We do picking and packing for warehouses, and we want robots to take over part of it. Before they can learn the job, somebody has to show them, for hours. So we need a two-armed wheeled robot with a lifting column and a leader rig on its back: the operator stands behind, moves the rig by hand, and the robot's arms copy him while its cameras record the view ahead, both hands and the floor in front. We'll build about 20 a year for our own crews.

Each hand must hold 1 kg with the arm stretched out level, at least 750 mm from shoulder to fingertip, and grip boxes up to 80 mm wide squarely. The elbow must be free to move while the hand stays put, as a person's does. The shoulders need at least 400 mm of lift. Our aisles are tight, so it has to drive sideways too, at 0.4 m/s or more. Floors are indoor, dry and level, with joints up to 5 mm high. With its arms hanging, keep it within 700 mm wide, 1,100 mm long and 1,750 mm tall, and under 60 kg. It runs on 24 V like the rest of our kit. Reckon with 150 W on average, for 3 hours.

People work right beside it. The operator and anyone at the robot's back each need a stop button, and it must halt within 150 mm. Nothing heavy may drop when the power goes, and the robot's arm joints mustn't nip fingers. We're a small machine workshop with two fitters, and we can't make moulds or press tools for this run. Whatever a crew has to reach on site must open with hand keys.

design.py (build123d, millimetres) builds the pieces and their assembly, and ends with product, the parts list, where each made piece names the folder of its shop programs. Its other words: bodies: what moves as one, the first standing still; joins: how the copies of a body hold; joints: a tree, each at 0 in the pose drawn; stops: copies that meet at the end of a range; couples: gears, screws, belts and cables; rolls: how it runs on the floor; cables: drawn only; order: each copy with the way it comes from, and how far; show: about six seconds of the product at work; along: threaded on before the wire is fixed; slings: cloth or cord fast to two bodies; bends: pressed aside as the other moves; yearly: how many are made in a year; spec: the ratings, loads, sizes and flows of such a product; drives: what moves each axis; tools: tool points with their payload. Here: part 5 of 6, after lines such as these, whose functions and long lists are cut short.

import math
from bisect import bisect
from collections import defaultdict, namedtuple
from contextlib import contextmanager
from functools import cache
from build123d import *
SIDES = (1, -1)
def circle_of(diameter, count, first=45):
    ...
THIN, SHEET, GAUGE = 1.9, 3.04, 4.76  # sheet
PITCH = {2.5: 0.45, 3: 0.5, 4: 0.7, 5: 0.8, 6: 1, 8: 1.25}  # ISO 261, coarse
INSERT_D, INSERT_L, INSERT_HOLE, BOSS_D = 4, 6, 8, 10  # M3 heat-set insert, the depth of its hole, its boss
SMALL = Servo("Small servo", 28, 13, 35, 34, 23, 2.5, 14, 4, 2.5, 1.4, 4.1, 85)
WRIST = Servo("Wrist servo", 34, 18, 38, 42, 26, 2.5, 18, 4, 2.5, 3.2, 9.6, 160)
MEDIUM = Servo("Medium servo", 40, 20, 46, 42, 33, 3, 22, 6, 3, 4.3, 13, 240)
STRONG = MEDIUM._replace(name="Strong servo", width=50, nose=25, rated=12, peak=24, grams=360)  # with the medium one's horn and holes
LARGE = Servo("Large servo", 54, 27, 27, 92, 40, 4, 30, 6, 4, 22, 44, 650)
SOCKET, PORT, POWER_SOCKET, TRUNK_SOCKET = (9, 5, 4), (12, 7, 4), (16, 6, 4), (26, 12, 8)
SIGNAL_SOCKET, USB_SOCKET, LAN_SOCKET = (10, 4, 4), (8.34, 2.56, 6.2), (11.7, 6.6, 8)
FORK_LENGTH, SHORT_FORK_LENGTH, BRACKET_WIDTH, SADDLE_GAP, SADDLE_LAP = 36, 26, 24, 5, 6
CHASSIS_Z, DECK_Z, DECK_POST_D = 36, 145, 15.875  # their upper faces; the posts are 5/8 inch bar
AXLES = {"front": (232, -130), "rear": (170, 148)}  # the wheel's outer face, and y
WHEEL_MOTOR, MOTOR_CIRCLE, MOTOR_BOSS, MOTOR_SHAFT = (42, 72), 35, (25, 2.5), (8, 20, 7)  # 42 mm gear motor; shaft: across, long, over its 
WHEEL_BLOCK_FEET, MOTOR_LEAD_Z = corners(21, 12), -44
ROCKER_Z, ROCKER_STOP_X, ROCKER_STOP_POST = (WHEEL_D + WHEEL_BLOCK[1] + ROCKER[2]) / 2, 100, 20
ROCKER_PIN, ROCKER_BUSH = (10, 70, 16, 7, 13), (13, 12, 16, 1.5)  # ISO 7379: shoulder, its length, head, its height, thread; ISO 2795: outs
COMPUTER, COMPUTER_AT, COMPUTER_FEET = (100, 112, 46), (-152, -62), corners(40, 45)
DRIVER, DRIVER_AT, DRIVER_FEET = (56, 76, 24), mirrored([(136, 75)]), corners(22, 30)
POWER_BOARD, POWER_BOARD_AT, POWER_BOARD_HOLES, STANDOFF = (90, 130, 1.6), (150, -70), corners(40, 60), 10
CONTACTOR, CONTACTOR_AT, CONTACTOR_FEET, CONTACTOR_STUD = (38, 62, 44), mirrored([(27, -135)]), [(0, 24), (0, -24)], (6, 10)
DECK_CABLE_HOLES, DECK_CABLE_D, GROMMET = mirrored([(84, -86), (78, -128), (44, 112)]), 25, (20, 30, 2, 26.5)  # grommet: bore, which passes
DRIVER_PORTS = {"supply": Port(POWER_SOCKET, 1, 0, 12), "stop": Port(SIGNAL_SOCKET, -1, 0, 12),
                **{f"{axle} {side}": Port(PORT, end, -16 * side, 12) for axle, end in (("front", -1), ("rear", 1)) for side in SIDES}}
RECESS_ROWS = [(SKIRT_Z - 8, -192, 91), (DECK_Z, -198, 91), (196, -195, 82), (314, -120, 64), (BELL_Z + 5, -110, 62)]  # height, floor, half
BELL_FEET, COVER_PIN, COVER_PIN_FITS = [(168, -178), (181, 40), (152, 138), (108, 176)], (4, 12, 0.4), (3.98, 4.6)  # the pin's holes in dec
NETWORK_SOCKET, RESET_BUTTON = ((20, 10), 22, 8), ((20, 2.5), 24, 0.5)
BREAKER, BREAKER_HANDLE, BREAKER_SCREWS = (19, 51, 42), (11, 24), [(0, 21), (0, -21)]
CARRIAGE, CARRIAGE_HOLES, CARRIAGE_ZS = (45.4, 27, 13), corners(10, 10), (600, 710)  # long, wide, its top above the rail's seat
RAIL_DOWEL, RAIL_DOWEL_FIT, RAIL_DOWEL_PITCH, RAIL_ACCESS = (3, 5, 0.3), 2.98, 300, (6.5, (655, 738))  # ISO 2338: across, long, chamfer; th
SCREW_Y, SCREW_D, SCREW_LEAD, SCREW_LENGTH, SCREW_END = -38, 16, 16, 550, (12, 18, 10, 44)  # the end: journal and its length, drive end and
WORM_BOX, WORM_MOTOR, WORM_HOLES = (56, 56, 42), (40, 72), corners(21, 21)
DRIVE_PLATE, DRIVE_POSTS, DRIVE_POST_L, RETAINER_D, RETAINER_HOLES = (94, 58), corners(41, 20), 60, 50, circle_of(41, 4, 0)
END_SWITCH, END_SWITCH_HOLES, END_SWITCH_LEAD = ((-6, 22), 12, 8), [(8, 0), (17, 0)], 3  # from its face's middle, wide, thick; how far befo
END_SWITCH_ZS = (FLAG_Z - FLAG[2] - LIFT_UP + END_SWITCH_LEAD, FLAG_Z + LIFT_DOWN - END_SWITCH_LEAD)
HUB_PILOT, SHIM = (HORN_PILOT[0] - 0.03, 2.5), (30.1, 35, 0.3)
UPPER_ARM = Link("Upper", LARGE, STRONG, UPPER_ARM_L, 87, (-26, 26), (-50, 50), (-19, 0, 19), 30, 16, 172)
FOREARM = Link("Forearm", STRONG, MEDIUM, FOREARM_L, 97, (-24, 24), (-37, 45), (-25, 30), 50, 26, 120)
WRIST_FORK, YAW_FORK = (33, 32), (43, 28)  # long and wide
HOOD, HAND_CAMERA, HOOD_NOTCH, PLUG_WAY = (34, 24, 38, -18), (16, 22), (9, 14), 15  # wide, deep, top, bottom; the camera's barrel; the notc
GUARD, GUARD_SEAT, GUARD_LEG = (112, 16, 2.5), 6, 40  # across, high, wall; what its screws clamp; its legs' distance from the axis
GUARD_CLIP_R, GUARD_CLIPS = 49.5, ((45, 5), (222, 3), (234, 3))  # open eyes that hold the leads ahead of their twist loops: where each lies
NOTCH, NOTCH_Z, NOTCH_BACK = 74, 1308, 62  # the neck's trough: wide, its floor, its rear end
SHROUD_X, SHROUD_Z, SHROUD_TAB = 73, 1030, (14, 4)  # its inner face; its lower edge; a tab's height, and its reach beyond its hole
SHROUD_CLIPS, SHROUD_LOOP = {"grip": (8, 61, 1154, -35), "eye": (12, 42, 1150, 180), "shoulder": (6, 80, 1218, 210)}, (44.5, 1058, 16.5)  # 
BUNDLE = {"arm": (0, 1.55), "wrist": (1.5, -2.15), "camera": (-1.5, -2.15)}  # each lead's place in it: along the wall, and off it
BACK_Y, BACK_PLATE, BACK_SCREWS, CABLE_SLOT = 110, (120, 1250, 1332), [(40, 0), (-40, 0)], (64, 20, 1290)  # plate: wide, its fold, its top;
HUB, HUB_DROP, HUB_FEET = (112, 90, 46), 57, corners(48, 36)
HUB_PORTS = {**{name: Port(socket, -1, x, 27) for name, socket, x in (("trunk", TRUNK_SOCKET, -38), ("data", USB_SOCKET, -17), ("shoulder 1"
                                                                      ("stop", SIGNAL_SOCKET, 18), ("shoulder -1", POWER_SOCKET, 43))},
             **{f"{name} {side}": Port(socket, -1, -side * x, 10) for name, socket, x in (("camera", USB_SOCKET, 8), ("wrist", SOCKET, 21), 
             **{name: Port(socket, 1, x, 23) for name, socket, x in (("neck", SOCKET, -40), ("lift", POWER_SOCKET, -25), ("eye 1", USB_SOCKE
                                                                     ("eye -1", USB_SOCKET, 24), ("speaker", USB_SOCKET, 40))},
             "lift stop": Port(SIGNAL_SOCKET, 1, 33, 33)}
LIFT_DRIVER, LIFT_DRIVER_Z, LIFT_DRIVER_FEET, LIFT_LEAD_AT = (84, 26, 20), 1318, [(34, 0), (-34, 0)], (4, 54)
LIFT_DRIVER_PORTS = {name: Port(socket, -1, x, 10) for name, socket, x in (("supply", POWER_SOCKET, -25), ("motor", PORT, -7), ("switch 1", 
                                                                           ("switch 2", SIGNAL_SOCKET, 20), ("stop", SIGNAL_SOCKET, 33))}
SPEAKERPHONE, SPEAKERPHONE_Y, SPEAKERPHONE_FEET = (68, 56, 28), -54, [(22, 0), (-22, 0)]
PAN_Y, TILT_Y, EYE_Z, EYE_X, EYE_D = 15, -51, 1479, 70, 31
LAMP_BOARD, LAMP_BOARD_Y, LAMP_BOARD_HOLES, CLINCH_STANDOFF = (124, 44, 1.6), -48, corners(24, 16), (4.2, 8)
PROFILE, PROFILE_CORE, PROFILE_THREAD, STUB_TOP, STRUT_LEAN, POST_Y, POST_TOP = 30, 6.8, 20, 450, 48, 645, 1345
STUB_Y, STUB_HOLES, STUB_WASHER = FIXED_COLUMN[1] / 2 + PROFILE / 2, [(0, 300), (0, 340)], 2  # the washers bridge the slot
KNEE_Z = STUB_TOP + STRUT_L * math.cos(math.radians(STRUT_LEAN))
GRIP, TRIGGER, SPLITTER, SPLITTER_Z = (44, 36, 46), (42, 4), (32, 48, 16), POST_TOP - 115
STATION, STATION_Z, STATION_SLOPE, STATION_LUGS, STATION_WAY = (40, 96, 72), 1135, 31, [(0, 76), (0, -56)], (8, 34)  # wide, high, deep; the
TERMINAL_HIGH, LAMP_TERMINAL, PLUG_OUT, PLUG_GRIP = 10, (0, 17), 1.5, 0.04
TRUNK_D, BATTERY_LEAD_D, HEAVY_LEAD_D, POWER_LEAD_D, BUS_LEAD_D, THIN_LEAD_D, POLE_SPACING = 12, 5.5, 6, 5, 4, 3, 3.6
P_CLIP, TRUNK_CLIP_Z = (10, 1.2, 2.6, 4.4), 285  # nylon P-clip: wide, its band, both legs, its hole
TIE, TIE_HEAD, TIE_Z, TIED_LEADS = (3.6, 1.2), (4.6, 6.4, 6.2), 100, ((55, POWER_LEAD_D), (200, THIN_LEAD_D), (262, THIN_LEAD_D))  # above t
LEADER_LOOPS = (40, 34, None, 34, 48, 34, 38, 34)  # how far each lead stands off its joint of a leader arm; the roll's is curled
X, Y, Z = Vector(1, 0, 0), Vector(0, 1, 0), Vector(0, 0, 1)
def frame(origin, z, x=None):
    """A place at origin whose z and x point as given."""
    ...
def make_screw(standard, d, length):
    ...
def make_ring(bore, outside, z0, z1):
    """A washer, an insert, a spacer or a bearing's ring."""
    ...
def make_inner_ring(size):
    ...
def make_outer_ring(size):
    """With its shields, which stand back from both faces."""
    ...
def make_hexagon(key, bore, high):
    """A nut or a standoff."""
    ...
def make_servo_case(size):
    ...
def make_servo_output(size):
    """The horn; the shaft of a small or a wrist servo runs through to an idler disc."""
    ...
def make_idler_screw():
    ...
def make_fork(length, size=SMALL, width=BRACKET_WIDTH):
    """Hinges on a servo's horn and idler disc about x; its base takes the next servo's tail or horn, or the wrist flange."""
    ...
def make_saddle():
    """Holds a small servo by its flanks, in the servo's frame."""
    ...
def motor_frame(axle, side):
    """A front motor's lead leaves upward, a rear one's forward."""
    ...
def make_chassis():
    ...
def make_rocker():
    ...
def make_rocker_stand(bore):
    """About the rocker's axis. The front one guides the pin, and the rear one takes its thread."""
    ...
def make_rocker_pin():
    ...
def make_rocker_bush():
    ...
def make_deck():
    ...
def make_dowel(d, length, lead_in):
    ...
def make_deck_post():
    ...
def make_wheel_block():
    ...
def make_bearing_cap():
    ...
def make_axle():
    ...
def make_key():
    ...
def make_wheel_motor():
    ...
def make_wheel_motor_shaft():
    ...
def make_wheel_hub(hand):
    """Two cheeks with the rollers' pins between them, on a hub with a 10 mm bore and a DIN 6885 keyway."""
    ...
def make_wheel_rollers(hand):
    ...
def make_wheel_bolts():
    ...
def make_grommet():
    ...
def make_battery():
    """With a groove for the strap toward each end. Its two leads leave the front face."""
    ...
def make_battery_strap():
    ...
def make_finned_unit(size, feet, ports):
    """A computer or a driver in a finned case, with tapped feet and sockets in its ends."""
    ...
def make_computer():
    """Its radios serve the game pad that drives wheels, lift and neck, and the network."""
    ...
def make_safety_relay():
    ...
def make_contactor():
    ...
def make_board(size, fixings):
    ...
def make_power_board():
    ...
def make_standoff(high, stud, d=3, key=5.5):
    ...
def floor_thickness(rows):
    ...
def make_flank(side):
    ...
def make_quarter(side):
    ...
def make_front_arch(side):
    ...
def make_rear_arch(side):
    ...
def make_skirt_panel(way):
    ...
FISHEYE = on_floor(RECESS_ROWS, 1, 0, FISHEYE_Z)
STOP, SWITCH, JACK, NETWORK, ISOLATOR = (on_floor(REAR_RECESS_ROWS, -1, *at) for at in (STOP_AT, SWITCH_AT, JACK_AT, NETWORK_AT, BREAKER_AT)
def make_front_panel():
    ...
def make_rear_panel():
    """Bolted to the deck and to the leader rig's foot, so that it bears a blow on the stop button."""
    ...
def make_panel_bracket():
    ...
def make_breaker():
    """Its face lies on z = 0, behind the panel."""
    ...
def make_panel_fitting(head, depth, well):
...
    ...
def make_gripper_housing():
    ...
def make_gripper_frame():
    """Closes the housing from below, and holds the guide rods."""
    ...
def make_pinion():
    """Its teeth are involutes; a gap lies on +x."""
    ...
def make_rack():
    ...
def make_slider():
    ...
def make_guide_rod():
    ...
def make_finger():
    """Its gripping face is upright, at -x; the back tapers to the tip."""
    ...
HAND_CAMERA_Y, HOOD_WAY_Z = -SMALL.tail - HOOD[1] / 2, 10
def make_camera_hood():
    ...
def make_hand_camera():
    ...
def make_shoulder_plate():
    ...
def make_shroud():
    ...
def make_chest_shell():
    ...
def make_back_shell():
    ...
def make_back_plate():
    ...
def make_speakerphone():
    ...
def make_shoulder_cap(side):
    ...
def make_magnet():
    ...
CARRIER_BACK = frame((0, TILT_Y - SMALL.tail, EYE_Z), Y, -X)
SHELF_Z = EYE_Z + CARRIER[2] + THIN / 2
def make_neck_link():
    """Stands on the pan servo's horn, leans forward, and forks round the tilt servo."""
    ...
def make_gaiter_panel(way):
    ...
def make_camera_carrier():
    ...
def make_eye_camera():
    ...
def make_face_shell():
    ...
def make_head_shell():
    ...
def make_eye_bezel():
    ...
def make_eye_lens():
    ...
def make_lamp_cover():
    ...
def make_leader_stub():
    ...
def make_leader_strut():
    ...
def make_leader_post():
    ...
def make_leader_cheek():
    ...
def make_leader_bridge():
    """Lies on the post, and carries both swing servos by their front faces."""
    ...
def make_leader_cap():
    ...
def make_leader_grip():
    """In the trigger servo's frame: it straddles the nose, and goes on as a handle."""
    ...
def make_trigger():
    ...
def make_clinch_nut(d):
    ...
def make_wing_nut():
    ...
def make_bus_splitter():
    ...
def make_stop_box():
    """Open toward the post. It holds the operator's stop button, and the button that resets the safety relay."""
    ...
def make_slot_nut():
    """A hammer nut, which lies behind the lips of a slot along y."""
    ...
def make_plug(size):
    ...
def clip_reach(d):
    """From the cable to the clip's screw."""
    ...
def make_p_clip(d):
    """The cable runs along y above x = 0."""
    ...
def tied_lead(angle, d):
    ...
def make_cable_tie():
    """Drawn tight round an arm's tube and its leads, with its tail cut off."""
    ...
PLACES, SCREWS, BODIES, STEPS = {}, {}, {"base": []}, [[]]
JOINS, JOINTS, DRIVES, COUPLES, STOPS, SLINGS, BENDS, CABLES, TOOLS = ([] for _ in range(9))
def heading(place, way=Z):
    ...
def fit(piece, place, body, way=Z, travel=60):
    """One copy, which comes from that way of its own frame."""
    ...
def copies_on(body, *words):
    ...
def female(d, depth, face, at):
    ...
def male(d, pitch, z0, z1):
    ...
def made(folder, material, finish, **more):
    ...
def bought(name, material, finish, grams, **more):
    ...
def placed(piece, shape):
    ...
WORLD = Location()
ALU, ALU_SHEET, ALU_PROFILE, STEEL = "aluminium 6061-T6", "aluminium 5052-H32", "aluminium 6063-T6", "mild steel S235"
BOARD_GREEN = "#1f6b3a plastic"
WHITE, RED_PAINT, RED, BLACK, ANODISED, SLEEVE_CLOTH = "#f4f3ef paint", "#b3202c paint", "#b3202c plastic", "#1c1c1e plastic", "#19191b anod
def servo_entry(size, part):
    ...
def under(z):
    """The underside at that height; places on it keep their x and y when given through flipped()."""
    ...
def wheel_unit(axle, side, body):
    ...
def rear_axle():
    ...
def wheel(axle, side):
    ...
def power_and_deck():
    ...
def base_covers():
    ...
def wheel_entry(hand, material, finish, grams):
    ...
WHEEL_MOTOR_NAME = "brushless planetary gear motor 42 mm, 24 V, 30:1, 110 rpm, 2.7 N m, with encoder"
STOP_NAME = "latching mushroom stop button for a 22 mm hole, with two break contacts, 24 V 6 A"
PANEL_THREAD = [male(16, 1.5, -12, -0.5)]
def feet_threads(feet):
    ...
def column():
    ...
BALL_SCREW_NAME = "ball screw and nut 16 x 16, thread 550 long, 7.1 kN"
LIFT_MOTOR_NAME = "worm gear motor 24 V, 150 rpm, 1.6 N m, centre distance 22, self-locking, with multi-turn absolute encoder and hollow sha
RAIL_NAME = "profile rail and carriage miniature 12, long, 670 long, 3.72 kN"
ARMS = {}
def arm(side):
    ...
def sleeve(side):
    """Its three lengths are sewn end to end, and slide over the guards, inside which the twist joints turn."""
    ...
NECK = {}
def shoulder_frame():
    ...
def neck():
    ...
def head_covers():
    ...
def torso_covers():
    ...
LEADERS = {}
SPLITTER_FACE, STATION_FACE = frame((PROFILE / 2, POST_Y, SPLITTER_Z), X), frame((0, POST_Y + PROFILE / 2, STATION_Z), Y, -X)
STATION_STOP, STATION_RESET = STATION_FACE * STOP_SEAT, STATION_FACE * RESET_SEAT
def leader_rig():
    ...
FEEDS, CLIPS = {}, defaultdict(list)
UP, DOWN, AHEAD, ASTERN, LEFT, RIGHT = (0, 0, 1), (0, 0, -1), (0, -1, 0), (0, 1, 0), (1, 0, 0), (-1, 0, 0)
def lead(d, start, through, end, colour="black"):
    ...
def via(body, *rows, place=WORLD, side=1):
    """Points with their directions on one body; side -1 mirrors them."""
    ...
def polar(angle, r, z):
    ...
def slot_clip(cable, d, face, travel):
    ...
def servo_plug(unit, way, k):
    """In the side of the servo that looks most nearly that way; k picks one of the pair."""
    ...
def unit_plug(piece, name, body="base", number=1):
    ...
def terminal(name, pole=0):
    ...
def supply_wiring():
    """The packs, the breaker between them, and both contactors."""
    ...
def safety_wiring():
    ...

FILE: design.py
def base_wiring():
    slot_clip("trunk", TRUNK_D, frame((PROFILE / 2, STUB_Y, TRUNK_CLIP_Z), X, -Y), STUB_TOP + PROFILE - TRUNK_CLIP_Z)
    motor_lead, computer = frame((0, WHEEL_MOTOR[0] / 2 + 3, MOTOR_LEAD_Z), Y), lambda name: unit_plug("Computer", name)
    behind = {1: via("base", (130, 30, 204), ASTERN, (136, 122, 204), (0, 1, -0.1)), -1: via("base", (134, 40, 214), (-0.3, 1, 0), (40, 160, 202), RIGHT, (-100, 146, 196), (-1, -0.1, -0.2))}
    for number, (side, hand) in enumerate(zip(SIDES, ("left", "right")), 1):
        front, rear, feed = (unit_plug("Wheel driver", name, number=number) for name in (f"front {side}", f"rear {side}", "supply"))
        lead(POWER_LEAD_D, ("base", motor_frame("front", side) * motor_lead), via("base", (*DECK_CABLE_HOLES[2], 142), UP, (98, -74, 184), ASTERN, (96, -10, 174), (0.2, 1, -0.5), side=side), front)
        lead(POWER_LEAD_D, ("rocker", motor_frame("rear", side) * motor_lead), via("base", (38, 102, 84), UP, (*DECK_CABLE_HOLES[4], 142), UP, (78, 142, 176), (1, 0.3, 0), side=side), rear)
        lead(POWER_LEAD_D, terminal(f"{hand} wheels"), [*behind[side], *via("base", (130, 140, 176), (0.2, 0, -1), side=side)], feed)
    lead(POWER_LEAD_D, terminal("computer"), via("base", (156, -50, 256), (-1, -0.6, 0.1), (60, -97, 240), RIGHT, (-70, -104, 226), (-1, -0.5, -0.2), (-116, -146, 188), (-0.3, 0, -1)), computer("supply"))
    lead(BUS_LEAD_D, ("base", FISHEYE * under(-26 - floor_thickness(RECESS_ROWS))), via("base", (-40, -114, 234), RIGHT, (-110, -135, 218), (-1, -0.5, -0.5), (-135, -146, 186), DOWN), computer("fisheye"))
    lead(BUS_LEAD_D, computer("network"), via("base", (-134, 20, 196), (0.1, 0.3, 1), (-86, 112, 214), (1, 0.8, 0), (8, 124, 212), LEFT), ("base", NETWORK * under(-NETWORK_SOCKET[1])))
    lead(BUS_LEAD_D, terminal("main switch"), via("base", (152, 0, 262), (-0.6, 1, 0.4), (68, 100, 298), (-1, 0.3, 0.1)), ("base", SWITCH * under(-15)))
    lead(BUS_LEAD_D, terminal("charger"), via("base", (166, -50, 244), (-0.3, 1, 0.2), (72, 112, 268), (-1, 0.5, 0.1)), ("base", JACK * under(-13)))
    FEEDS["data"] = computer("data")
    supply_wiring()
    safety_wiring()


def arm_points(side):
    a = ARMS[side]
    return lambda link, place, *rows: via(a["body"][link], *rows, place=a[place], side=side)


def through_guard(side, link, angle):
    """Straight down through one of a guard's eyes."""
    body, place = (3, "limb") if link == UPPER_ARM else (5, "elbow")
    return arm_points(side)(body, place, *[row for end in SIDES for row in (polar(angle, GUARD_CLIP_R, end * GUARD[1] / 2 - link.guard), DOWN)])


def upper_loop(side, k, bow):
    """From the upper guard to the cable tie, with a bow that lets the upper arm twist."""
    (start, _), (end, d), on = GUARD_CLIPS[k], TIED_LEADS[k], arm_points(side)
    return [*through_guard(side, UPPER_ARM, start), *on(4, "elbow", polar(bow, 42, 140), DOWN, (*tied_lead(end, d), TIE_Z), DOWN)]


def arm_wiring(side):
    """Three daisy chains, with a loop over each joint; the leads from the hub join them later."""
    a, on = ARMS[side], arm_points(side)
    body, units, out = a["body"], a["units"], side * X
    # The lead from swing to pitch servo arches outward inside the sleeve's root, with slack for the arm swung right forward
    runs = [(0, HEAVY_LEAD_D, (Y, 1), on(1, "swung", (-23, 47, 71), (1, 0.7, 0.3), (14, 54, 72), (1, 0.1, -0.5), (29, 55, 32), (-0.1, -0.1, -1)), (Y, 1)),
            (1, HEAVY_LEAD_D, (Y, -1), [*on(1, "swung", (46, 56, -16), (1, 0.1, -0.4), (80, 54, 6), (0.2, 0, 1)), *on(2, "yoke", (86, 34, 52), (0.5, -0.8, 0.5), (102, 16, 52), (1, -0.5, -0.1))], (Z, -side)),
            (3, POWER_LEAD_D, (out, 1), [*on(3, "limb", (46, 32, -94), DOWN), *upper_loop(side, 0, 92), *on(4, "elbow", (12, 42, 66), (-0.4, 0.4, -1))], (Y, -side)),
            (4, POWER_LEAD_D, (Y, side), [*on(4, "elbow", (26, 46, 26), (0.8, 0, -0.4), (56, 16, 4), (0.1, -1, -0.8)), *on(5, "elbow", (54, 2, -46), (0, 0.4, -1), (40, 24, -64), (-0.4, 0.7, -0.5))], (out, -1)),
            (5, POWER_LEAD_D, (-out, 1), [*on(5, "elbow", (-36, 35, -104), (0.1, 0.3, -1)), *through_guard(side, FOREARM, 180 - GUARD_CLIPS[0][0]),
                                          *on(6, "elbow", (-47, 16, -162), (-0.5, -0.5, -1), (-47, 21, -203), (0.3, 1, -0.7), (-21, 40, -203), (1, -0.1, 0.6))], (Y, -side)),
            (7, THIN_LEAD_D, (out, -1), [*on(7, "wrist", (34, -4, -58), (0.2, 0.6, -1), (26, 22, -84), (-0.4, 0, -1)), *on(8, "hand", (27, 0, 52), DOWN, (28, -10, 32), (0, -1, -0.8))], (out, -1))]
    FEEDS[side] = {"shoulder": servo_plug(units[0], Y, -1), "arm": servo_plug(units[3], -out, -1), "wrist": servo_plug(units[7], -out, 1)}
    tie = fit("Cable tie", a["elbow"] * Pos(0, 0, TIE_Z) * Rot(0, 90 - 90 * side, 0), body[4])
    STEPS[-1][-1]["in_place"] = "tied"
    JOINS.append([tie, copies_on(body[4], "Upper tube")[0], "tie"])
    for k, d, leaves, through, enters in runs:
        lead(d, servo_plug(units[k], *leaves), through, servo_plug(units[k + 1], *enters))


def neck_wiring():
    FEEDS["neck"] = servo_plug(NECK["pan"], X, -1)
    through = [*via("torso", (29, 38, 1322), UP), *via("neck", (30, 10, 1346), (0, -1, 0.5), (6, -14, 1358), (-1, -0.2, 0.3), (-14, -10, 1386), (0, 0.3, 1), (2, -8, 1414), (0.5, -0.6, 1)),
               *via("head", (8, -56, 1436), (0, -1, 0.3))]
    lead(THIN_LEAD_D, servo_plug(NECK["pan"], X, 1), through, servo_plug(NECK["tilt"], -Z, 1))


def on_shroud(side, d, y, z, radius, way, place=(0, 0)):
    """A lead in a bundle of that size on the shroud's side, at a radius and an angle from a point; it runs clockwise about that point."""
    (u, v), (along, off) = circle_of(2, 1, way)[0], place
    return via("torso", (SHROUD_X + THIN + P_CLIP[1] + d / 2 + off, y + (radius + along) * u, z + (radius + along) * v), (0, v, -u), side=side)


def through_clip(side, name, place=(0, 0)):
    d, y, z, way = SHROUD_CLIPS[name]
    return on_shroud(side, d, y, z, clip_reach(d), way, place)


def shroud_loop(side, name, x):
    """From under the hub round the shroud's corner, and down into the loop between shroud and shell."""
    place, d = BUNDLE[name], SHROUD_CLIPS["grip"][0]
    corner = Pos(side * place[1], place[1], -1.2 * place[0])
    return [*via("torso", (x, 158, 1112), (0, -1, -0.3), (x + 18, 118, 1130 + x / 4), (0.7, -0.6, 0.8), side=side),
            *via("torso", (69, 105, 1163), (1, -0.6, 0.25), (80.5, 87, 1161), (0.1, -1, -0.55), place=corner, side=side),
            *through_clip(side, "grip", place), *[row for way in (0, -90, 180) for row in on_shroud(side, d, *SHROUD_LOOP, way, place)], *through_clip(side, "eye", place)]


def arm_feeds(side):
    """The hub's leads stay outside the shroud. Those that run down the arm hang there in a loop, which pays out as the shoulder moves."""
    a, on = ARMS[side], arm_points(side)
    hub = lambda name: unit_plug("Bus hub", f"{name} {side}", "torso")
    way = via("torso", (22 - 22 * side, 160, 1128), (0, -1, -0.1), (40 - 12 * side, 122, 1158), (0.7, -0.7, 0.8), (68, 103, 1175), (1, -0.7, 0.4), side=side)
    lead(HEAVY_LEAD_D, hub("shoulder"), [*way, *through_clip(side, "shoulder"), *via("torso", (86, 46, 1282), (0, -0.4, 1), (78, 18, 1305), (-0.7, -1, 0.1), side=side)], FEEDS[side]["shoulder"])
    lead(POWER_LEAD_D, hub("arm"), [*shroud_loop(side, "arm", 26), *on(1, "swung", (20, 40, -40), (1, -0.2, 0.1)), *on(3, "limb", (-54, 33, -59), LEFT)], FEEDS[side]["arm"])
    lead(THIN_LEAD_D, hub("camera"), [*shroud_loop(side, "camera", 8), *on(1, "swung", (14, 18, -54), (1, -0.5, 0)), *on(3, "limb", (-46, -16, -104), (0.2, -0.3, -1)), *upper_loop(side, 1, 160),
                                      *on(4, "elbow", (-40, -4, 40), (-0.2, 0.2, -1), (-42, 8, 0), DOWN), *on(5, "elbow", (-40, -24, -70), (0, -0.4, -1)), *through_guard(side, FOREARM, GUARD_CLIPS[1][0]),
                                      *on(6, "elbow", polar(275, 44, -164), DOWN), *on(6, "wrist", (-40, -12, 14), (-0.2, 0.5, -1)), *on(7, "wrist", (-34, 16, -36), (0.2, 0, -1)),
                                      *on(8, "hand", (-28, -16, 86), (0.3, -0.5, -1), (-19, -19, 48), DOWN, (-32, -38, 22), (0, -0.7, -1), (-13, HAND_CAMERA_Y, HOOD_WAY_Z + 2), LEFT)],
         (a["body"][8], a["hand"] * Pos(0, HAND_CAMERA_Y, HOOD[3] + HAND_CAMERA[1] - 2)))
    lead(THIN_LEAD_D, hub("wrist"), [*shroud_loop(side, "wrist", 18), *on(1, "swung", (14, 12, -50), (1, -0.6, 0)), *on(3, "limb", (-42, -26, -100), (0.2, -0.3, -1)), *upper_loop(side, 2, 305),
                                     *on(4, "elbow", (-30, -28, 50), (-0.7, 0.3, -1), (-42, -2, 0), DOWN), *on(5, "elbow", (-36, -34, -70), (0.1, -0.4, -1)), *through_guard(side, FOREARM, GUARD_CLIPS[2][0]),
                                     *on(6, "elbow", polar(290, 46, -166), DOWN), *on(6, "wrist", (-36, -24, 10), (-0.4, 0.4, -1)), *on(7, "wrist", (-38, -6, -30), (0.2, 0, -1))], FEEDS[side]["wrist"])


def torso_wiring():
    hub, driver = (lambda name, piece=piece: unit_plug(piece, name, "torso") for piece in ("Bus hub", "Lift driver"))
    slot = lambda x, z: via("torso", (x, BACK_Y, CABLE_SLOT[2] + z), AHEAD)
    hanging = lambda place: [*via("base", (37, 93, 385), UP, (43, 105, 470), (0, 0.8, 1), (78, 114, 555), (0.8, 0.1, 1), place=place), *via("torso", (77, 175, 938), (-0.4, 0.15, 1), place=place)]
    lead(TRUNK_D, terminal("trunk"), [*via("base", (124, 30, 222), (-0.6, 1, 0), (64, 98, 220), (-1, 0.55, 0.2)), CLIPS["trunk"][0], *hanging(WORLD), CLIPS["trunk"][1]], hub("trunk"))
    lead(BUS_LEAD_D, FEEDS["data"], [*via("base", (-118, 20, 196), (0.2, 0.3, 1), (-80, 104, 222), (1, 0.8, 0), (4, 122, 220), LEFT, (33, 120, 285), UP), *hanging(Pos(8, 5, 0)),
                                     *via("torso", (34, 202, 1100), (-0.3, -0.2, 1))], hub("data"))
    lead(THIN_LEAD_D, FEEDS["hub stop"], [*via("base", (-73, -76, 354), (0.4, -1, 0), (0, -93, 342), LEFT, (70, -70, 338), (0.3, 1, 0), (73, 60, 340), ASTERN), *hanging(Pos(10, -2, 0)),
                                          *via("torso", (60, 208, 1050), (-0.6, 0.1, 1), (8, 202, 1112), (-0.8, -0.4, 1))], hub("stop"))
    lead(POWER_LEAD_D, hub("lift"), [], driver("supply"))
    lead(THIN_LEAD_D, hub("lift stop"), [], driver("stop"))
    lead(POWER_LEAD_D, driver("motor"), via("torso", (7, 104, 1286), AHEAD, (LIFT_LEAD_AT[0], LIFT_LEAD_AT[1], 1262), DOWN),
         ("torso", PLACES["Lift motor"][0] * WORM_AXIS * Pos(0, 0, LIFT_LEAD_AT[1] - SCREW_Y) * Rot(0, 0, 55) * frame((-WORM_MOTOR[0] / 2, 0, 0), -X)))
    for number, (switch, side) in enumerate(zip(END_SWITCHES, SIDES), 1):
        way = via("torso", (-22, 20, 1280 + 2 * side), AHEAD, (6 * side, -42, 1278), (0, -1, -0.5), (8 * side, -61, 1252), (0, -0.8, -1), (10 * side, -72, 1230), DOWN, (35 * side, -72, END_SWITCH_ZS[1] + 22), DOWN)
        lead(THIN_LEAD_D, driver(f"switch {number}"), [*slot(7 * side - 10, -5), *way, *via("torso", (35 * side, -72, END_SWITCH_ZS[0] + 20), DOWN)[:side > 0]],
             ("torso", switch * frame((END_SWITCH[0][1], 0, END_SWITCH[2] / 2), X)))
    lead(THIN_LEAD_D, hub("neck"), [*slot(27, -4), *via("torso", (33, 60, 1290), AHEAD)], FEEDS["neck"])
    lead(THIN_LEAD_D, hub("speaker"), [*slot(-27, -4), *via("torso", (-27, 20, 1286), AHEAD, (-24, -8, 1301), UP)], ("torso", frame((-22, SPEAKERPHONE_Y + SPEAKERPHONE[1] / 2 - 1.4, NOTCH_Z + 7), Y)))
    lead(THIN_LEAD_D, hub("lamps"), [*slot(-10, 2), *via("torso", (-20, 53, 1312), UP), *via("neck", (-4, 40, 1380), (0.1, -0.1, 1), (0, 30, 1416), (0, -0.4, 1)), *via("head", (0, 14, 1452), (0, -0.1, 1), (-14, 30, 1486), (-1, 0.3, 0.8), (-44, 14, 1504), (0, -1, 0.6), (-14, 2, 1520), (1, -0.3, 0))],
         ("head", frame((LAMP_TERMINAL[0], LAMP_BOARD_Y + LAMP_TERMINAL[1] + 4, SHELF_Z - THIN + CLINCH_STANDOFF[1] + 4), Y)))
    for side in SIDES:
        lead(THIN_LEAD_D, hub(f"eye {side}"), [*slot(22 * side, 4), *via("torso", (26, 50, 1312), UP, side=side), *via("neck", (14, 38, 1380), (-0.1, -0.1, 1), (14, 30, 1416), (0, -0.4, 1), side=side),
                                               *via("head", (20, 16, 1448), (0.2, -0.3, 1), (52, -10, 1494), (1, -1, 0.2), side=side)], ("head", CARRIER_BACK * Pos(-side * EYE_X, 0, -THIN)))
        arm_feeds(side)


def leader_wiring():
    lead(BUS_LEAD_D, terminal("leader"), [*via("base", (124, 50, 262), (-0.6, 1, 0.5), (70, 106, 325), (-1, 0.3, 0.9), (32, 110, 385), UP, (32, 112, 470), UP), *CLIPS["leader"],
                                          *via("base", (20, POST_Y - 19, SPLITTER_Z - 80), (0.2, 0.2, 1))], unit_plug("Bus splitter", "feed"))
    lead(BUS_LEAD_D, FEEDS["stop"], [*via("base", (-84, 36, 360), ASTERN, (-62, 98, 362), (1, 0.5, 0.3), (-40, 104, 395), UP, (-34, 120, 450), (0, 0.8, 1), (-24, 166, 484), (0.4, 1, 0.6)), *CLIPS["stop"][:-1],
                                     *via("base", (-10, POST_Y + 22, KNEE_Z - 6), (0, 0.45, 1)), CLIPS["stop"][-1],
                                     *via("base", (STATION_WAY[0], -STATION[1] / 2, STATION_WAY[1] - 2), (0, 1, 0.4), place=STATION_FACE)], ("base", STATION_STOP * frame((3, -8, -42), -Y)))
    lead(THIN_LEAD_D, ("base", STATION_STOP * frame((-3, -8, -42), -Y)), [], ("base", STATION_RESET * under(-RESET_BUTTON[1])))
    for side in SIDES:
        units, way = LEADERS[side]["units"], Vector(-side, 1, -1)
        lead(THIN_LEAD_D, unit_plug("Bus splitter", f"arm {side}"), via("base", (18 + 6 * side, POST_Y + 22, POST_TOP - 70), (side - 1, 1, 1.5), (side * 24, POST_Y + 32, POST_TOP - 40), UP), servo_plug(units[0], way, -1))
        curl = via(units[2].body, (114, -2, -78), (-1, -0.2, -0.4), (96, 24, -76), (0.4, 1, 0.3), place=Pos(0, POST_Y, POST_TOP), side=side)
        for a, b, loop in zip(units, units[1:], LEADER_LOOPS):
            start, end = servo_plug(a, way, 1), servo_plug(b, way, -1)
            (p, n), (q, m) = ((place.position, Vector(heading(place))) for _, place in (start, end))
            bow = via(a.body, tuple((p + q) / 2 + (n + m).normalized() * loop), tuple(q - p + (m - n) * loop)) if loop else curl
            lead(THIN_LEAD_D, start, bow, end)


# ======== The order of assembly
fit("Chassis", Pos(0, 0, CHASSIS_Z), "base")
column()
for robot_side in SIDES:
    wheel_unit("front", robot_side, "base")
rear_axle()
power_and_deck()
base_wiring()
base_covers()
for axle_name in AXLES:
    for robot_side in SIDES:
        wheel(axle_name, robot_side)
shoulder_frame()
for robot_side in SIDES:
    arm(robot_side)
    arm_wiring(robot_side)
neck()
neck_wiring()
head_covers()
torso_covers()
torso_wiring()
for robot_side in SIDES:
    sleeve(robot_side)
leader_rig()
leader_wiring()


def guided(grip=0, **angles):
    move = {}
    for hand in ("left", "right"):
        move.update({f"{hand}{leader} {axis.replace('_', ' ')}": angle for leader in ("", " leader") for axis, angle in angles.items()})
        move.update({f"{hand} grip": 220 * grip, f"{hand} leader trigger": 40 * grip})
    return move


SHOW = [{"move": {"roll": 200, "neck tilt": 20, **guided(pitch=15, roll=8, elbow=55, wrist_pitch=-10)}, "seconds": 1.5},
        {"move": {"roll": 300, "lift": -380, "neck tilt": 35, **guided(swing=8, pitch=28, upper_twist=10, elbow=35, forearm_twist=15, wrist_pitch=-30, wrist_yaw=10)}, "seconds": 2},
        {"move": guided(grip=1), "seconds": 0.7},
        {"move": {"roll": 150, "lift": -40, "neck pan": 30, "neck tilt": 0, **guided(grip=1, swing=0, pitch=12, upper_twist=0, elbow=80, forearm_twist=-25, wrist_pitch=0, wrist_yaw=0)}, "seconds": 2}]

if __name__ == "__main__":
    assembly = Compound(children=[
        *placed("Insert", make_ring(3, INSERT_D, -INSERT_L, 0)),  # Insert
        *placed("Small servo case", make_servo_case(SMALL)),  # Small servo case
        *placed("Small servo output", make_servo_output(SMALL)),  # Small servo output
        *placed("Wrist servo case", make_servo_case(WRIST)),  # Wrist servo case
        *placed("Wrist servo output", make_servo_output(WRIST)),  # Wrist servo output
        *placed("Medium servo case", make_servo_case(MEDIUM)),  # Medium servo case
        *placed("Medium servo output", make_servo_output(MEDIUM)),  # Medium servo output
        *placed("Strong servo case", make_servo_case(STRONG)),  # Strong servo case
        *placed("Strong servo output", make_servo_output(STRONG)),  # Strong servo output
        *placed("Large servo case", make_servo_case(LARGE)),  # Large servo case
        *placed("Large servo output", make_servo_output(LARGE)),  # Large servo output
        *placed("Idler screw", make_idler_screw()),  # Idler screw
        *placed("Fork", make_fork(FORK_LENGTH)),  # Fork
        *placed("Short fork", make_fork(SHORT_FORK_LENGTH)),  # Short fork
        *placed("Saddle", make_saddle()),  # Saddle
        *placed("Chassis", make_chassis()),  # Chassis
        *placed("Deck", make_deck()),  # Deck
        *placed("Deck post", make_deck_post()),  # Deck post
        *placed("Cover pin", make_dowel(*COVER_PIN)),  # Cover pin
        *placed("Rocker", make_rocker()),  # Rocker
        *placed("Rocker bush", make_rocker_bush()),  # Rocker bush
        *placed("Front rocker stand", make_rocker_stand(ROCKER_PIN[0])),  # Front rocker stand
        *placed("Rear rocker stand", make_rocker_stand(8)),  # Rear rocker stand
        *placed("Rocker pin", make_rocker_pin()),  # Rocker pin
        *placed("Buffer post", make_standoff(ROCKER_STOP_POST, 6, 4, 7)),  # Buffer post
        *placed("Wheel block", make_wheel_block()),  # Wheel block
        *placed("Bearing cap", make_bearing_cap()),  # Bearing cap
        *placed("Axle", make_axle()),  # Axle
        *placed("Axle key", make_key()),  # Axle key
        *placed("Axle washer", make_ring(4.3, 12, 0, 1)),  # Axle washer
        *placed("Stub washer", make_ring(5.3, 15, 0, STUB_WASHER)),  # Stub washer
        *placed("Wheel motor", make_wheel_motor()),  # Wheel motor
        *placed("Wheel motor shaft", make_wheel_motor_shaft()),  # Wheel motor shaft
        *placed("Left-hand wheel hub", make_wheel_hub(1)),  # Left-hand wheel hub
        *placed("Left-hand wheel rollers", make_wheel_rollers(1)),  # Left-hand wheel rollers
        *placed("Left-hand wheel bolts", make_wheel_bolts()),  # Left-hand wheel bolts
        *placed("Right-hand wheel hub", make_wheel_hub(-1)),  # Right-hand wheel hub
        *placed("Right-hand wheel rollers", make_wheel_rollers(-1)),  # Right-hand wheel rollers
        *placed("Right-hand wheel bolts", make_wheel_bolts()),  # Right-hand wheel bolts
        *placed("Battery", make_battery()),  # Battery
        *placed("Grommet", make_grommet()),  # Grommet
        *placed("Battery strap", make_battery_strap()),  # Battery strap
        *placed("Computer", make_computer()),  # Computer
        *placed("Wheel driver", make_finned_unit(DRIVER, DRIVER_FEET, DRIVER_PORTS)),  # Wheel driver
        *placed("Contactor", make_contactor()),  # Contactor
        *placed("Safety relay", make_safety_relay()),  # Safety relay
        *placed("Power board", make_power_board()),  # Power board
        *placed("Standoff", make_standoff(STANDOFF, 4.5)),  # Standoff
        *placed("Front panel", make_front_panel()),  # Front panel
        *placed("Rear panel", make_rear_panel()),  # Rear panel
        *placed("Panel bracket", make_panel_bracket()),  # Panel bracket
        *placed("Left flank", make_flank(1)),  # Left flank
        *placed("Right flank", make_flank(-1)),  # Right flank
        *placed("Left quarter", make_quarter(1)),  # Left quarter
        *placed("Right quarter", make_quarter(-1)),  # Right quarter
        *placed("Front skirt", make_skirt_panel(1)),  # Front skirt
        *placed("Rear skirt", make_skirt_panel(-1)),  # Rear skirt
        *placed("Left front arch", make_front_arch(1)),  # Left front arch
        *placed("Right front arch", make_front_arch(-1)),  # Right front arch
        *placed("Left rear arch", make_rear_arch(1)),  # Left rear arch
        *placed("Right rear arch", make_rear_arch(-1)),  # Right rear arch
        *placed("Fisheye bezel", make_fisheye_bezel()),  # Fisheye bezel
        *placed("Fisheye camera", make_fisheye_camera()),  # Fisheye camera
        *placed("Stop button body", make_stop_body()),  # Stop button body
        *placed("Stop button head", make_stop_head()),  # Stop button head
        *placed("Stop button nut", make_ring(22, 29, 0, 6)),  # Stop button nut
        *placed("Main switch", make_main_switch()),  # Main switch
        *placed("Charge socket", make_charge_socket()),  # Charge socket
        *placed("Charge socket nut", make_hexagon(13, 8, 4)),  # Charge socket nut
        *placed("Breaker", make_breaker()),  # Breaker

        *placed("Network socket", make_panel_fitting(*NETWORK_SOCKET)),  # Network socket
        *placed("Reset button", make_panel_fitting(*RESET_BUTTON)),  # Reset button
        *placed("Panel nut", make_hexagon(24, 16, 8)),  # Panel nut
        *placed("Column foot", make_column_foot()),  # Column foot
        *placed("Buffer", make_buffer()),  # Buffer
        *placed("Fixed column", make_fixed_column()),  # Fixed column
        *placed("Fixed cover", make_fixed_cover()),  # Fixed cover
        *placed("Moving column", make_moving_column()),  # Moving column
        *placed("Moving cover", make_moving_cover()),  # Moving cover
        *placed("Column lug", make_column_lug()),  # Column lug
        *placed("Clinch nut", make_clinch_nut(5)),  # Clinch nut
        *placed("Rail dowel", make_dowel(*RAIL_DOWEL)),  # Rail dowel
        *placed("Rail", make_rail()),  # Rail
        *placed("Carriage", make_carriage()),  # Carriage
        *placed("End switch", make_end_switch()),  # End switch
        *placed("Column brace", make_column_brace()),  # Column brace
        *placed("Nut tube", make_nut_tube()),  # Nut tube
        *placed("Nut carrier", make_nut_carrier()),  # Nut carrier
        *placed("Switch flag", make_switch_flag()),  # Switch flag
        *placed("Ball screw", make_ball_screw()),  # Ball screw
        *placed("Ball nut", make_ball_nut()),  # Ball nut
        *placed("Stop disc", make_stop_disc()),  # Stop disc
        *placed("Screw nut", make_hexagon(18, 12, 6)),  # Screw nut
        *placed("Drive plate", make_drive_plate()),  # Drive plate
        *placed("Bearing retainer", make_retainer()),  # Bearing retainer
        *placed("Drive post", make_hexagon(8, 4, DRIVE_POST_L)),  # Drive post
        *placed("Lift motor", make_lift_motor()),  # Lift motor
        *placed("Lift motor output", make_lift_motor_output()),  # Lift motor output
        *placed("Swing cap", make_swing_cap()),  # Swing cap
        *placed("Swing spacer", make_swing_spacer()),  # Swing spacer
        *placed("Shim", make_ring(*SHIM[:2], 0, SHIM[2])),  # Shim
        *placed("Swing hub", make_swing_hub()),  # Swing hub
        *placed("Swing plate", make_swing_plate()),  # Swing plate
        *placed("Pitch tie", make_pitch_tie()),  # Pitch tie
        *placed("Pitch clamp", make_pitch_clamp()),  # Pitch clamp
        *placed("Pitch housing", make_pitch_housing()),  # Pitch housing
        *placed("Pitch hub", make_pitch_hub()),  # Pitch hub
        *placed("Pitch spacer", make_pitch_spacer()),  # Pitch spacer
        *placed("Pitch plate", make_pitch_plate()),  # Pitch plate
        *placed("Upper horn cheek", make_cheek(UPPER_ARM, 1)),  # Upper horn cheek
        *placed("Upper idler cheek", make_cheek(UPPER_ARM, -1)),  # Upper idler cheek
        *placed("Upper twist block", make_twist_block(UPPER_ARM)),  # Upper twist block
        *placed("Twist hub", make_twist_hub()),  # Twist hub
        *placed("Twist spacer", make_twist_spacer()),  # Twist spacer
        *placed("Upper tube", make_arm_tube(UPPER_ARM)),  # Upper tube
        *placed("Tube end", make_tube_end()),  # Tube end
        *placed("Tube clamp", make_tube_clamp()),  # Tube clamp
        *placed("Forearm horn cheek", make_cheek(FOREARM, 1)),  # Forearm horn cheek
        *placed("Forearm idler cheek", make_cheek(FOREARM, -1)),  # Forearm idler cheek
        *placed("Forearm twist block", make_twist_block(FOREARM)),  # Forearm twist block
        *placed("Forearm tube", make_arm_tube(FOREARM)),  # Forearm tube
        *placed("Wrist fork", make_wrist_fork()),  # Wrist fork
        *placed("Yaw fork", make_fork(YAW_FORK[0], WRIST, YAW_FORK[1])),  # Yaw fork
        *placed("Wrist flange", make_wrist_flange()),  # Wrist flange
        *placed("Cuff", make_cuff()),  # Cuff
        *placed("Gripper housing", make_gripper_housing()),  # Gripper housing
        *placed("Gripper frame", make_gripper_frame()),  # Gripper frame
        *placed("Pinion", make_pinion()),  # Pinion
        *placed("Rack", make_rack()),  # Rack
        *placed("Slider", make_slider()),  # Slider
        *placed("Guide rod", make_guide_rod()),  # Guide rod
        *placed("Finger", make_finger()),  # Finger
        *placed("Camera hood", make_camera_hood()),  # Camera hood
        *placed("Hand camera", make_hand_camera()),  # Hand camera
        *placed("Upper sleeve guard", make_sleeve_guard(UPPER_ARM)),  # Upper sleeve guard
        *placed("Forearm sleeve guard", make_sleeve_guard(FOREARM)),  # Forearm sleeve guard
        *placed("Shoulder sleeve panel A", make_sleeve_panel("Shoulder", -1)),  # Shoulder sleeve panel A
        *placed("Shoulder sleeve panel B", make_sleeve_panel("Shoulder", 1)),  # Shoulder sleeve panel B
        *placed("Elbow sleeve panel A", make_sleeve_panel("Elbow", -1)),  # Elbow sleeve panel A
        *placed("Elbow sleeve panel B", make_sleeve_panel("Elbow", 1)),  # Elbow sleeve panel B
        *placed("Wrist sleeve panel A", make_sleeve_panel("Wrist", -1)),  # Wrist sleeve panel A
        *placed("Wrist sleeve panel B", make_sleeve_panel("Wrist", 1)),  # Wrist sleeve panel B
        *placed("Shoulder plate", make_shoulder_plate()),  # Shoulder plate
        *placed("Shroud", make_shroud()),  # Shroud
        *placed("Clinch nut M4", make_clinch_nut(4)),  # Clinch nut M4
        *placed("Chest shell", make_chest_shell()),  # Chest shell
        *placed("Back shell", make_back_shell()),  # Back shell
        *placed("Left shoulder cap", make_shoulder_cap(1)),  # Left shoulder cap
        *placed("Right shoulder cap", make_shoulder_cap(-1)),  # Right shoulder cap
        *placed("Magnet", make_magnet()),  # Magnet
        *placed("Back plate", make_back_plate()),  # Back plate
        *placed("Bus hub", make_finned_unit(HUB, HUB_FEET, HUB_PORTS)),  # Bus hub
        *placed("Lift driver", make_finned_unit(LIFT_DRIVER, LIFT_DRIVER_FEET, LIFT_DRIVER_PORTS)),  # Lift driver
        *placed("Speakerphone", make_speakerphone()),  # Speakerphone
        *placed("Neck link", make_neck_link()),  # Neck link
        *placed("Left gaiter panel", make_gaiter_panel(1)),  # Left gaiter panel
        *placed("Right gaiter panel", make_gaiter_panel(-1)),  # Right gaiter panel
        *placed("Camera carrier", make_camera_carrier()),  # Camera carrier
        *placed("Eye camera", make_eye_camera()),  # Eye camera
        *placed("Clinch standoff", make_ring(3, CLINCH_STANDOFF[0], 0, CLINCH_STANDOFF[1])),  # Clinch standoff
        *placed("Lamp board", make_board(LAMP_BOARD, LAMP_BOARD_HOLES)),  # Lamp board
        *placed("Face shell", make_face_shell()),  # Face shell
        *placed("Head shell", make_head_shell()),  # Head shell
        *placed("Eye bezel", make_eye_bezel()),  # Eye bezel
        *placed("Eye lens", make_eye_lens()),  # Eye lens
        *placed("Lamp cover", make_lamp_cover()),  # Lamp cover
        *placed("Leader stub", make_leader_stub()),  # Leader stub
        *placed("Leader strut", make_leader_strut()),  # Leader strut
        *placed("Leader post", make_leader_post()),  # Leader post
        *placed("Leader cheek", make_leader_cheek()),  # Leader cheek
        *placed("Leader bridge", make_leader_bridge()),  # Leader bridge
        *placed("Leader cap", make_leader_cap()),  # Leader cap
        *placed("Leader grip", make_leader_grip()),  # Leader grip
        *placed("Trigger", make_trigger()),  # Trigger
        *placed("Bus splitter", make_bus_splitter()),  # Bus splitter
        *placed("Stop box", make_stop_box()),  # Stop box
        *placed("Slot nut", make_slot_nut()),  # Slot nut
        *placed("Wing nut", make_wing_nut()),  # Wing nut
        *placed("Lock nut", make_hexagon(10, 6, 7)),  # Lock nut
        *placed("Bus plug", make_plug(SOCKET)),  # Bus plug
        *placed("P-clip 4", make_p_clip(BUS_LEAD_D)),  # P-clip 4
        *placed("P-clip 6", make_p_clip(6)),  # P-clip 6
        *placed("P-clip 8", make_p_clip(8)),  # P-clip 8
        *placed("P-clip 12", make_p_clip(TRUNK_D)),  # P-clip 12
        *placed("Clip nut", make_hexagon(7, 4, 5)),  # Clip nut
        *placed("Cable tie", make_cable_tie()),  # Cable tie
        *placed("Locking plug", make_plug(PORT)),  # Locking plug
        *placed("Power plug", make_plug(POWER_SOCKET)),  # Power plug
        *placed("Trunk plug", make_plug(TRUNK_SOCKET)),  # Trunk plug
        *placed("Signal plug", make_plug(SIGNAL_SOCKET)),  # Signal plug
        *placed("USB plug", make_plug(USB_SOCKET)),  # USB plug
        *placed("Network plug", make_plug(LAN_SOCKET)),  # Network plug
        *placed("Bearing 6902 outer ring", make_outer_ring("6902")),  # Bearing 6902 outer ring
        *placed("Bearing 6902 inner ring", make_inner_ring("6902")),  # Bearing 6902 inner ring
        *placed("Bearing 6806 outer ring", make_outer_ring("6806")),  # Bearing 6806 outer ring
        *placed("Bearing 6806 inner ring", make_inner_ring("6806")),  # Bearing 6806 inner ring
        *placed("Bearing 6201 outer ring", make_outer_ring("6201")),  # Bearing 6201 outer ring
        *placed("Bearing 6201 inner ring", make_inner_ring("6201")),  # Bearing 6201 inner ring
        *placed("Bearing F688 outer ring", make_outer_ring("F688")),  # Bearing F688 outer ring
        *placed("Bearing F688 inner ring", make_inner_ring("F688")),  # Bearing F688 inner ring
        *placed("Bearing crossed outer ring", make_outer_ring("crossed")),  # Bearing crossed outer ring
        *placed("Bearing crossed inner ring", make_inner_ring("crossed")),  # Bearing crossed inner ring
        *placed("Bearing four-point outer ring", make_outer_ring("four-point")),  # Bearing four-point outer ring
        *placed("Bearing four-point inner ring", make_inner_ring("four-point")),  # Bearing four-point inner ring
        *placed("Set screw M4x6", make_screw("ISO4026", 4, 6)),  # Set screw M4x6
        *placed("Cap screw M2.5x6", make_screw("ISO4762", 2.5, 6)),  # Cap screw M2.5x6
        *placed("Cap screw M2.5x8", make_screw("ISO4762", 2.5, 8)),  # Cap screw M2.5x8
        *placed("Cap screw M2.5x10", make_screw("ISO4762", 2.5, 10)),  # Cap screw M2.5x10
        *placed("Cap screw M2.5x12", make_screw("ISO4762", 2.5, 12)),  # Cap screw M2.5x12
        *placed("Cap screw M2.5x20", make_screw("ISO4762", 2.5, 20)),  # Cap screw M2.5x20
        *placed("Cap screw M3x6", make_screw("ISO4762", 3, 6)),  # Cap screw M3x6
        *placed("Cap screw M3x8", make_screw("ISO4762", 3, 8)),  # Cap screw M3x8
        *placed("Cap screw M3x10", make_screw("ISO4762", 3, 10)),  # Cap screw M3x10
        *placed("Cap screw M3x12", make_screw("ISO4762", 3, 12)),  # Cap screw M3x12
        *placed("Cap screw M3x16", make_screw("ISO4762", 3, 16)),  # Cap screw M3x16
        *placed("Cap screw M3x20", make_screw("ISO4762", 3, 20)),  # Cap screw M3x20
        *placed("Cap screw M3x25", make_screw("ISO4762", 3, 25)),  # Cap screw M3x25
        *placed("Cap screw M3x35", make_screw("ISO4762", 3, 35)),  # Cap screw M3x35
        *placed("Cap screw M4x8", make_screw("ISO4762", 4, 8)),  # Cap screw M4x8
        *placed("Cap screw M4x10", make_screw("ISO4762", 4, 10)),  # Cap screw M4x10
        *placed("Cap screw M4x12", make_screw("ISO4762", 4, 12)),  # Cap screw M4x12
        *placed("Cap screw M4x16", make_screw("ISO4762", 4, 16)),  # Cap screw M4x16
        *placed("Cap screw M4x20", make_screw("ISO4762", 4, 20)),  # Cap screw M4x20
        *placed("Cap screw M4x22", make_screw("ISO4762", 4, 22)),  # Cap screw M4x22
        *placed("Cap screw M4x25", make_screw("ISO4762", 4, 25)),  # Cap screw M4x25
        *placed("Cap screw M4x30", make_screw("ISO4762", 4, 30)),  # Cap screw M4x30
        *placed("Cap screw M4x50", make_screw("ISO4762", 4, 50)),  # Cap screw M4x50
        *placed("Cap screw M5x16", make_screw("ISO4762", 5, 16)),  # Cap screw M5x16
        *placed("Cap screw M5x20", make_screw("ISO4762", 5, 20)),  # Cap screw M5x20
        *placed("Cap screw M5x30", make_screw("ISO4762", 5, 30)),  # Cap screw M5x30
        *placed("Cap screw M5x40", make_screw("ISO4762", 5, 40)),  # Cap screw M5x40
        *placed("Cap screw M6x16", make_screw("ISO4762", 6, 16)),  # Cap screw M6x16
        *placed("Cap screw M6x20", make_screw("ISO4762", 6, 20)),  # Cap screw M6x20
        *placed("Cap screw M6x25", make_screw("ISO4762", 6, 25)),  # Cap screw M6x25
        *placed("Cap screw M6x50", make_screw("ISO4762", 6, 50)),  # Cap screw M6x50
        *placed("Cap screw M8x20", make_screw("ISO4762", 8, 20)),  # Cap screw M8x20
        *placed("Cap screw M8x25", make_screw("ISO4762", 8, 25)),  # Cap screw M8x25
        *placed("Button screw M2.5x6", make_screw("ISO7380", 2.5, 6)),  # Button screw M2.5x6
        *placed("Button screw M2.5x16", make_screw("ISO7380", 2.5, 16)),  # Button screw M2.5x16
        *placed("Button screw M3x6", make_screw("ISO7380", 3, 6)),  # Button screw M3x6
        *placed("Button screw M3x8", make_screw("ISO7380", 3, 8)),  # Button screw M3x8
        *placed("Button screw M3x10", make_screw("ISO7380", 3, 10)),  # Button screw M3x10
        *placed("Button screw M3x18", make_screw("ISO7380", 3, 18)),  # Button screw M3x18
        *placed("Button screw M3x25", make_screw("ISO7380", 3, 25)),  # Button screw M3x25
        *placed("Button screw M4x8", make_screw("ISO7380", 4, 8)),  # Button screw M4x8
        *placed("Button screw M4x10", make_screw("ISO7380", 4, 10)),  # Button screw M4x10
        *placed("Button screw M4x12", make_screw("ISO7380", 4, 12)),  # Button screw M4x12
        *placed("Button screw M5x12", make_screw("ISO7380", 5, 12)),  # Button screw M5x12
    ])

product = {
    "name": "Two-armed wheeled research robot with lifting column and leader rig",
    "yearly": 20,
    "pieces": {
        "Insert": {"bought": "INSERT M3x6"},
        "Small servo case": servo_entry(SMALL, "case"),
        "Small servo output": servo_entry(SMALL, "output"),
        "Wrist servo case": servo_entry(WRIST, "case"),
        "Wrist servo output": servo_entry(WRIST, "output"),
        "Medium servo case": servo_entry(MEDIUM, "case"),
        "Medium servo output": servo_entry(MEDIUM, "output"),
        "Strong servo case": servo_entry(STRONG, "case"),
        "Strong servo output": servo_entry(STRONG, "output"),
        "Large servo case": servo_entry(LARGE, "case"),
        "Large servo output": servo_entry(LARGE, "output"),
        "Idler screw": bought("shoulder screw ISO 7379, 8 x 10, M6", "steel", "blackened steel", 11, threads=[male(6, PITCH[6], 0, -10)]),
        "Fork": made("fork", ALU_SHEET, ANODISED),
        "Short fork": made("short_fork", ALU_SHEET, ANODISED),
        "Saddle": made("saddle", ALU_SHEET, ANODISED),
        "Chassis": made("chassis", STEEL, "zinc steel"),
        "Deck": made("deck", ALU, "aluminium"),
        "Deck post": made("deck_post", ALU, "aluminium"),
        "Cover pin": {"bought": "ISO2338 4x12"},
        "Rocker": made("rocker", ALU, "aluminium"),
        "Rocker bush": bought("flanged sintered bush ISO 2795, 10 x 13 x 12", "sintered bronze", "bronze", 5),
        "Front rocker stand": made("front_rocker_stand", ALU, "aluminium"),
        "Rear rocker stand": made("rear_rocker_stand", ALU, "aluminium"),
        "Rocker pin": bought("shoulder screw ISO 7379, 10 x 70, M8", "steel", "blackened steel", 58, threads=[male(8, PITCH[8], 0, -ROCKER_PIN[4])]),
        "Buffer post": bought("hexagon standoff M4 x 20, male and female", "brass", "brass", 6, threads=[*female(4, 15, Pos(0, 0, ROCKER_STOP_POST), [(0, 0)]), male(4, PITCH[4], 0, -6)]),
        "Wheel block": made("wheel_block", ALU, ANODISED),
        "Bearing cap": made("bearing_cap", ALU_SHEET, ANODISED),
        "Axle": made("axle", "steel C45", "blackened steel"),
        "Axle key": bought("parallel key DIN 6885 A, 3 x 3 x 16", "steel", "steel", 1),
        "Axle washer": bought("large washer ISO 7093, M4", "steel", "zinc steel", 1),
        "Stub washer": bought("thick washer DIN 7349, M5", "steel", "zinc steel", 2.4),
        "Wheel motor": bought(WHEEL_MOTOR_NAME, "steel", "grey steel", 520, threads=female(4, 8, WORLD, circle_of(MOTOR_CIRCLE, 4))),
        "Wheel motor shaft": bought(WHEEL_MOTOR_NAME, "steel", "steel", 12),
        "Left-hand wheel hub": wheel_entry("left-hand", "aluminium", ANODISED, 330),
        "Left-hand wheel rollers": wheel_entry("left-hand", "polyurethane", "black rubber", 130),
        "Left-hand wheel bolts": wheel_entry("left-hand", "steel", "zinc steel", 11),
        "Right-hand wheel hub": wheel_entry("right-hand", "aluminium", ANODISED, 330),
        "Right-hand wheel rollers": wheel_entry("right-hand", "polyurethane", "black rubber", 130),
        "Right-hand wheel bolts": wheel_entry("right-hand", "steel", "zinc steel", 11),
        "Battery": bought("lithium-ion battery pack 11.1 V 26 Ah, 60 A, for use in series, with its own protection, 60 A fuse and thermistor, and XT60 leads", "ABS", "#24456e plastic", 1750),
        "Grommet": bought("barbed push-in rubber bush for a 25 mm hole, 20 mm bore, 5 mm panel", "rubber", "black rubber", 3, flexible=True),
        "Battery strap": made("battery_strap", ALU_SHEET, "aluminium"),
        "Computer": bought("embedded computer 19 to 30 V, 40 W, with USB 3, Ethernet, Wi-Fi, Bluetooth and RS-485", "aluminium", "dark grey paint", 750, threads=feet_threads(COMPUTER_FEET)),
        "Wheel driver": bought("two-channel brushless motor driver 24 V, 2 x 8 A, RS-485, with quick-stop input", "aluminium", ANODISED, 140, threads=feet_threads(DRIVER_FEET)),
        "Contactor": bought("changeover contactor 80 A DC, coil 24 V 4 W, with mirror contact", "PA6", "black plastic", 170, threads=feet_threads(CONTACTOR_FEET)),
        "Safety relay": bought("safety relay 24 V 3 W, two channels, with monitored reset, feedback loop, four instant outputs and two with an off-delay of 0.5 s", "PA6", "yellow plastic", 190),
        "Power board": made("power_board", "FR4", BOARD_GREEN),
        "Standoff": bought("hexagon standoff M3 x 10, male and female", "brass", "brass", 2, threads=[*female(3, 7, Pos(0, 0, STANDOFF), [(0, 0)]), male(3, PITCH[3], 0, -4.5)]),
        "Front panel": made("front_panel", "PETG", WHITE),
        "Rear panel": made("rear_panel", ALU_SHEET, WHITE),
        "Panel bracket": made("panel_bracket", ALU_SHEET, "aluminium"),
        "Left flank": made("left_flank", "PETG", WHITE),
        "Right flank": made("right_flank", "PETG", WHITE),
        "Left quarter": made("left_quarter", "PETG", WHITE),
        "Right quarter": made("right_quarter", "PETG", WHITE),
        "Front skirt": made("front_skirt", "PETG", BLACK),
        "Rear skirt": made("rear_skirt", "PETG", BLACK),
        "Left front arch": made("left_front_arch", "PETG", BLACK),
        "Right front arch": made("right_front_arch", "PETG", BLACK),
        "Left rear arch": made("left_rear_arch", "PETG", BLACK),
        "Right rear arch": made("right_rear_arch", "PETG", BLACK),
        "Fisheye bezel": made("fisheye_bezel", ALU, "#4d5a6b anodised aluminium"),
        "Fisheye camera": bought("fisheye camera, USB, 5 V, 190 degrees", "aluminium", "#101214 plastic", 110),
        "Stop button body": bought(STOP_NAME, "PA6", "black plastic", 42, threads=[male(22, 1.5, -20, -0.5)]),
        "Stop button head": bought(STOP_NAME, "PA6", "red plastic", 14),
        "Stop button nut": bought("fixing ring M22 x 1.5 of the stop button", "PA6", "grey plastic", 4, threads=[{"male": False, "d": 22, "pitch": 1.5, "from": [0, 0, 0], "to": [0, 0, 6]}]),
        "Main switch": {"bought": "SWITCH rocker"},
        "Charge socket": {"bought": "JACK 5.5x2.1"},
        "Charge socket nut": {"bought": "ISO4035 M8x1"},
        "Breaker": bought("hydraulic-magnetic circuit breaker 60 A, 80 V DC, one pole, with handle", "PA6", "black plastic", 70, threads=female(3, 6, WORLD, BREAKER_SCREWS)),
        "Network socket": bought("Ethernet panel socket M12, X-coded, for a 16 mm hole", "brass", "nickel", 25, threads=PANEL_THREAD),
        "Reset button": bought("push button for a 16 mm hole, one make contact, 24 V 2 A", "brass", "blue plastic", 18, threads=PANEL_THREAD),
        "Panel nut": {"bought": "ISO4035 M16x1.5"},
        "Column foot": made("column_foot", ALU, "aluminium"),
        "Buffer": bought("rubber buffer 15 x 15 with M4 stud", "rubber", "black rubber", 6, threads=[male(4, PITCH[4], 0, -10)]),
        "Fixed column": made("fixed_column", ALU_SHEET, ANODISED),
        "Fixed cover": made("fixed_cover", ALU_SHEET, ANODISED),
        "Moving column": made("moving_column", ALU_SHEET, ANODISED),
        "Moving cover": made("moving_cover", ALU_SHEET, ANODISED),
        "Column lug": made("column_lug", ALU, "aluminium"),
        "Clinch nut": {"bought": "CLINCH M5"},
        "Rail dowel": {"bought": "ISO2338 3x5"},
        "Rail": bought(RAIL_NAME, "bearing steel", "ground steel", 435),
        "Carriage": bought(RAIL_NAME, "bearing steel", "ground steel", 54, threads=female(3, 3.5, Pos(0, 0, CARRIAGE[2]), CARRIAGE_HOLES)),
        "End switch": bought("inductive end switch 24 V, 4 mm range on steel, break contact", "PA6", "black plastic", 10, threads=female(3, 6, under(0), END_SWITCH_HOLES)),
        "Column brace": made("column_brace", ALU_SHEET, "aluminium"),
        "Nut tube": made("nut_tube", ALU, "aluminium"),
        "Nut carrier": made("nut_carrier", ALU, "aluminium"),
        "Switch flag": made("switch_flag", STEEL, "zinc steel"),
        "Ball screw": bought(BALL_SCREW_NAME, "bearing steel", "bright steel", 850, threads=[male(12, 1, 9, SCREW_END[1]), *female(5, 14, under(-SCREW_LENGTH), [(0, 0)])]),
        "Ball nut": bought(BALL_SCREW_NAME, "bearing steel", "grey steel", 228),
        "Stop disc": made("stop_disc", STEEL, "zinc steel"),
        "Screw nut": {"bought": "ISO4035 M12x1"},
        "Drive plate": made("drive_plate", ALU, "aluminium"),
        "Bearing retainer": made("bearing_retainer", ALU_SHEET, "aluminium"),
        "Drive post": bought("hexagon standoff M4 x 60, female", "steel", "zinc steel", 20, threads=[*female(4, 12, Pos(0, 0, DRIVE_POST_L), [(0, 0)]), *female(4, 12, under(0), [(0, 0)])]),
        "Lift motor": bought(LIFT_MOTOR_NAME, "steel", "grey steel", 750, threads=female(4, 9, under(0), WORM_HOLES)),
        "Lift motor output": bought(LIFT_MOTOR_NAME, "steel", "steel", 60),
        "Swing cap": made("swing_cap", ALU, ANODISED),
        "Swing spacer": made("swing_spacer", ALU, "aluminium"),
        "Shim": bought("precision shim ring 30 x 35 x 0.3", "steel", "steel", 0.6),
        "Swing hub": made("swing_hub", ALU, "aluminium"),
        "Swing plate": made("swing_plate", ALU, ANODISED),
        "Pitch tie": made("pitch_tie", ALU, ANODISED),
        "Pitch clamp": made("pitch_clamp", ALU, ANODISED),
        "Pitch housing": made("pitch_housing", ALU, ANODISED),
        "Pitch hub": made("pitch_hub", ALU, "aluminium"),
        "Pitch spacer": made("pitch_spacer", ALU, "aluminium"),
        "Pitch plate": made("pitch_plate", ALU, ANODISED),
        "Upper horn cheek": made("upper_horn_cheek", ALU, ANODISED),
        "Upper idler cheek": made("upper_idler_cheek", ALU, ANODISED),
        "Upper twist block": made("upper_twist_block", ALU, ANODISED),
        "Twist hub": made("twist_hub", ALU, "aluminium"),
        "Twist spacer": made("twist_spacer", ALU, "aluminium"),
        "Upper tube": made("upper_tube", ALU, ANODISED),
        "Tube end": made("tube_end", ALU, "aluminium"),
        "Tube clamp": made("tube_clamp", ALU, "aluminium"),
        "Forearm horn cheek": made("forearm_horn_cheek", ALU, ANODISED),
        "Forearm idler cheek": made("forearm_idler_cheek", ALU, ANODISED),
        "Forearm twist block": made("forearm_twist_block", ALU, ANODISED),
        "Forearm tube": made("forearm_tube", ALU, ANODISED),
        "Wrist fork": made("wrist_fork", ALU_SHEET, ANODISED),
        "Yaw fork": made("yaw_fork", ALU_SHEET, ANODISED),
        "Wrist flange": made("wrist_flange", ALU, "aluminium"),
        "Cuff": made("cuff", "ABS", RED),
        "Gripper housing": made("gripper_housing", "ABS", "#2b2c2e plastic"),
        "Gripper frame": made("gripper_frame", "ABS", BLACK),
        "Pinion": made("pinion", "steel C45", "steel"),
        "Rack": made("rack", ALU, "aluminium"),
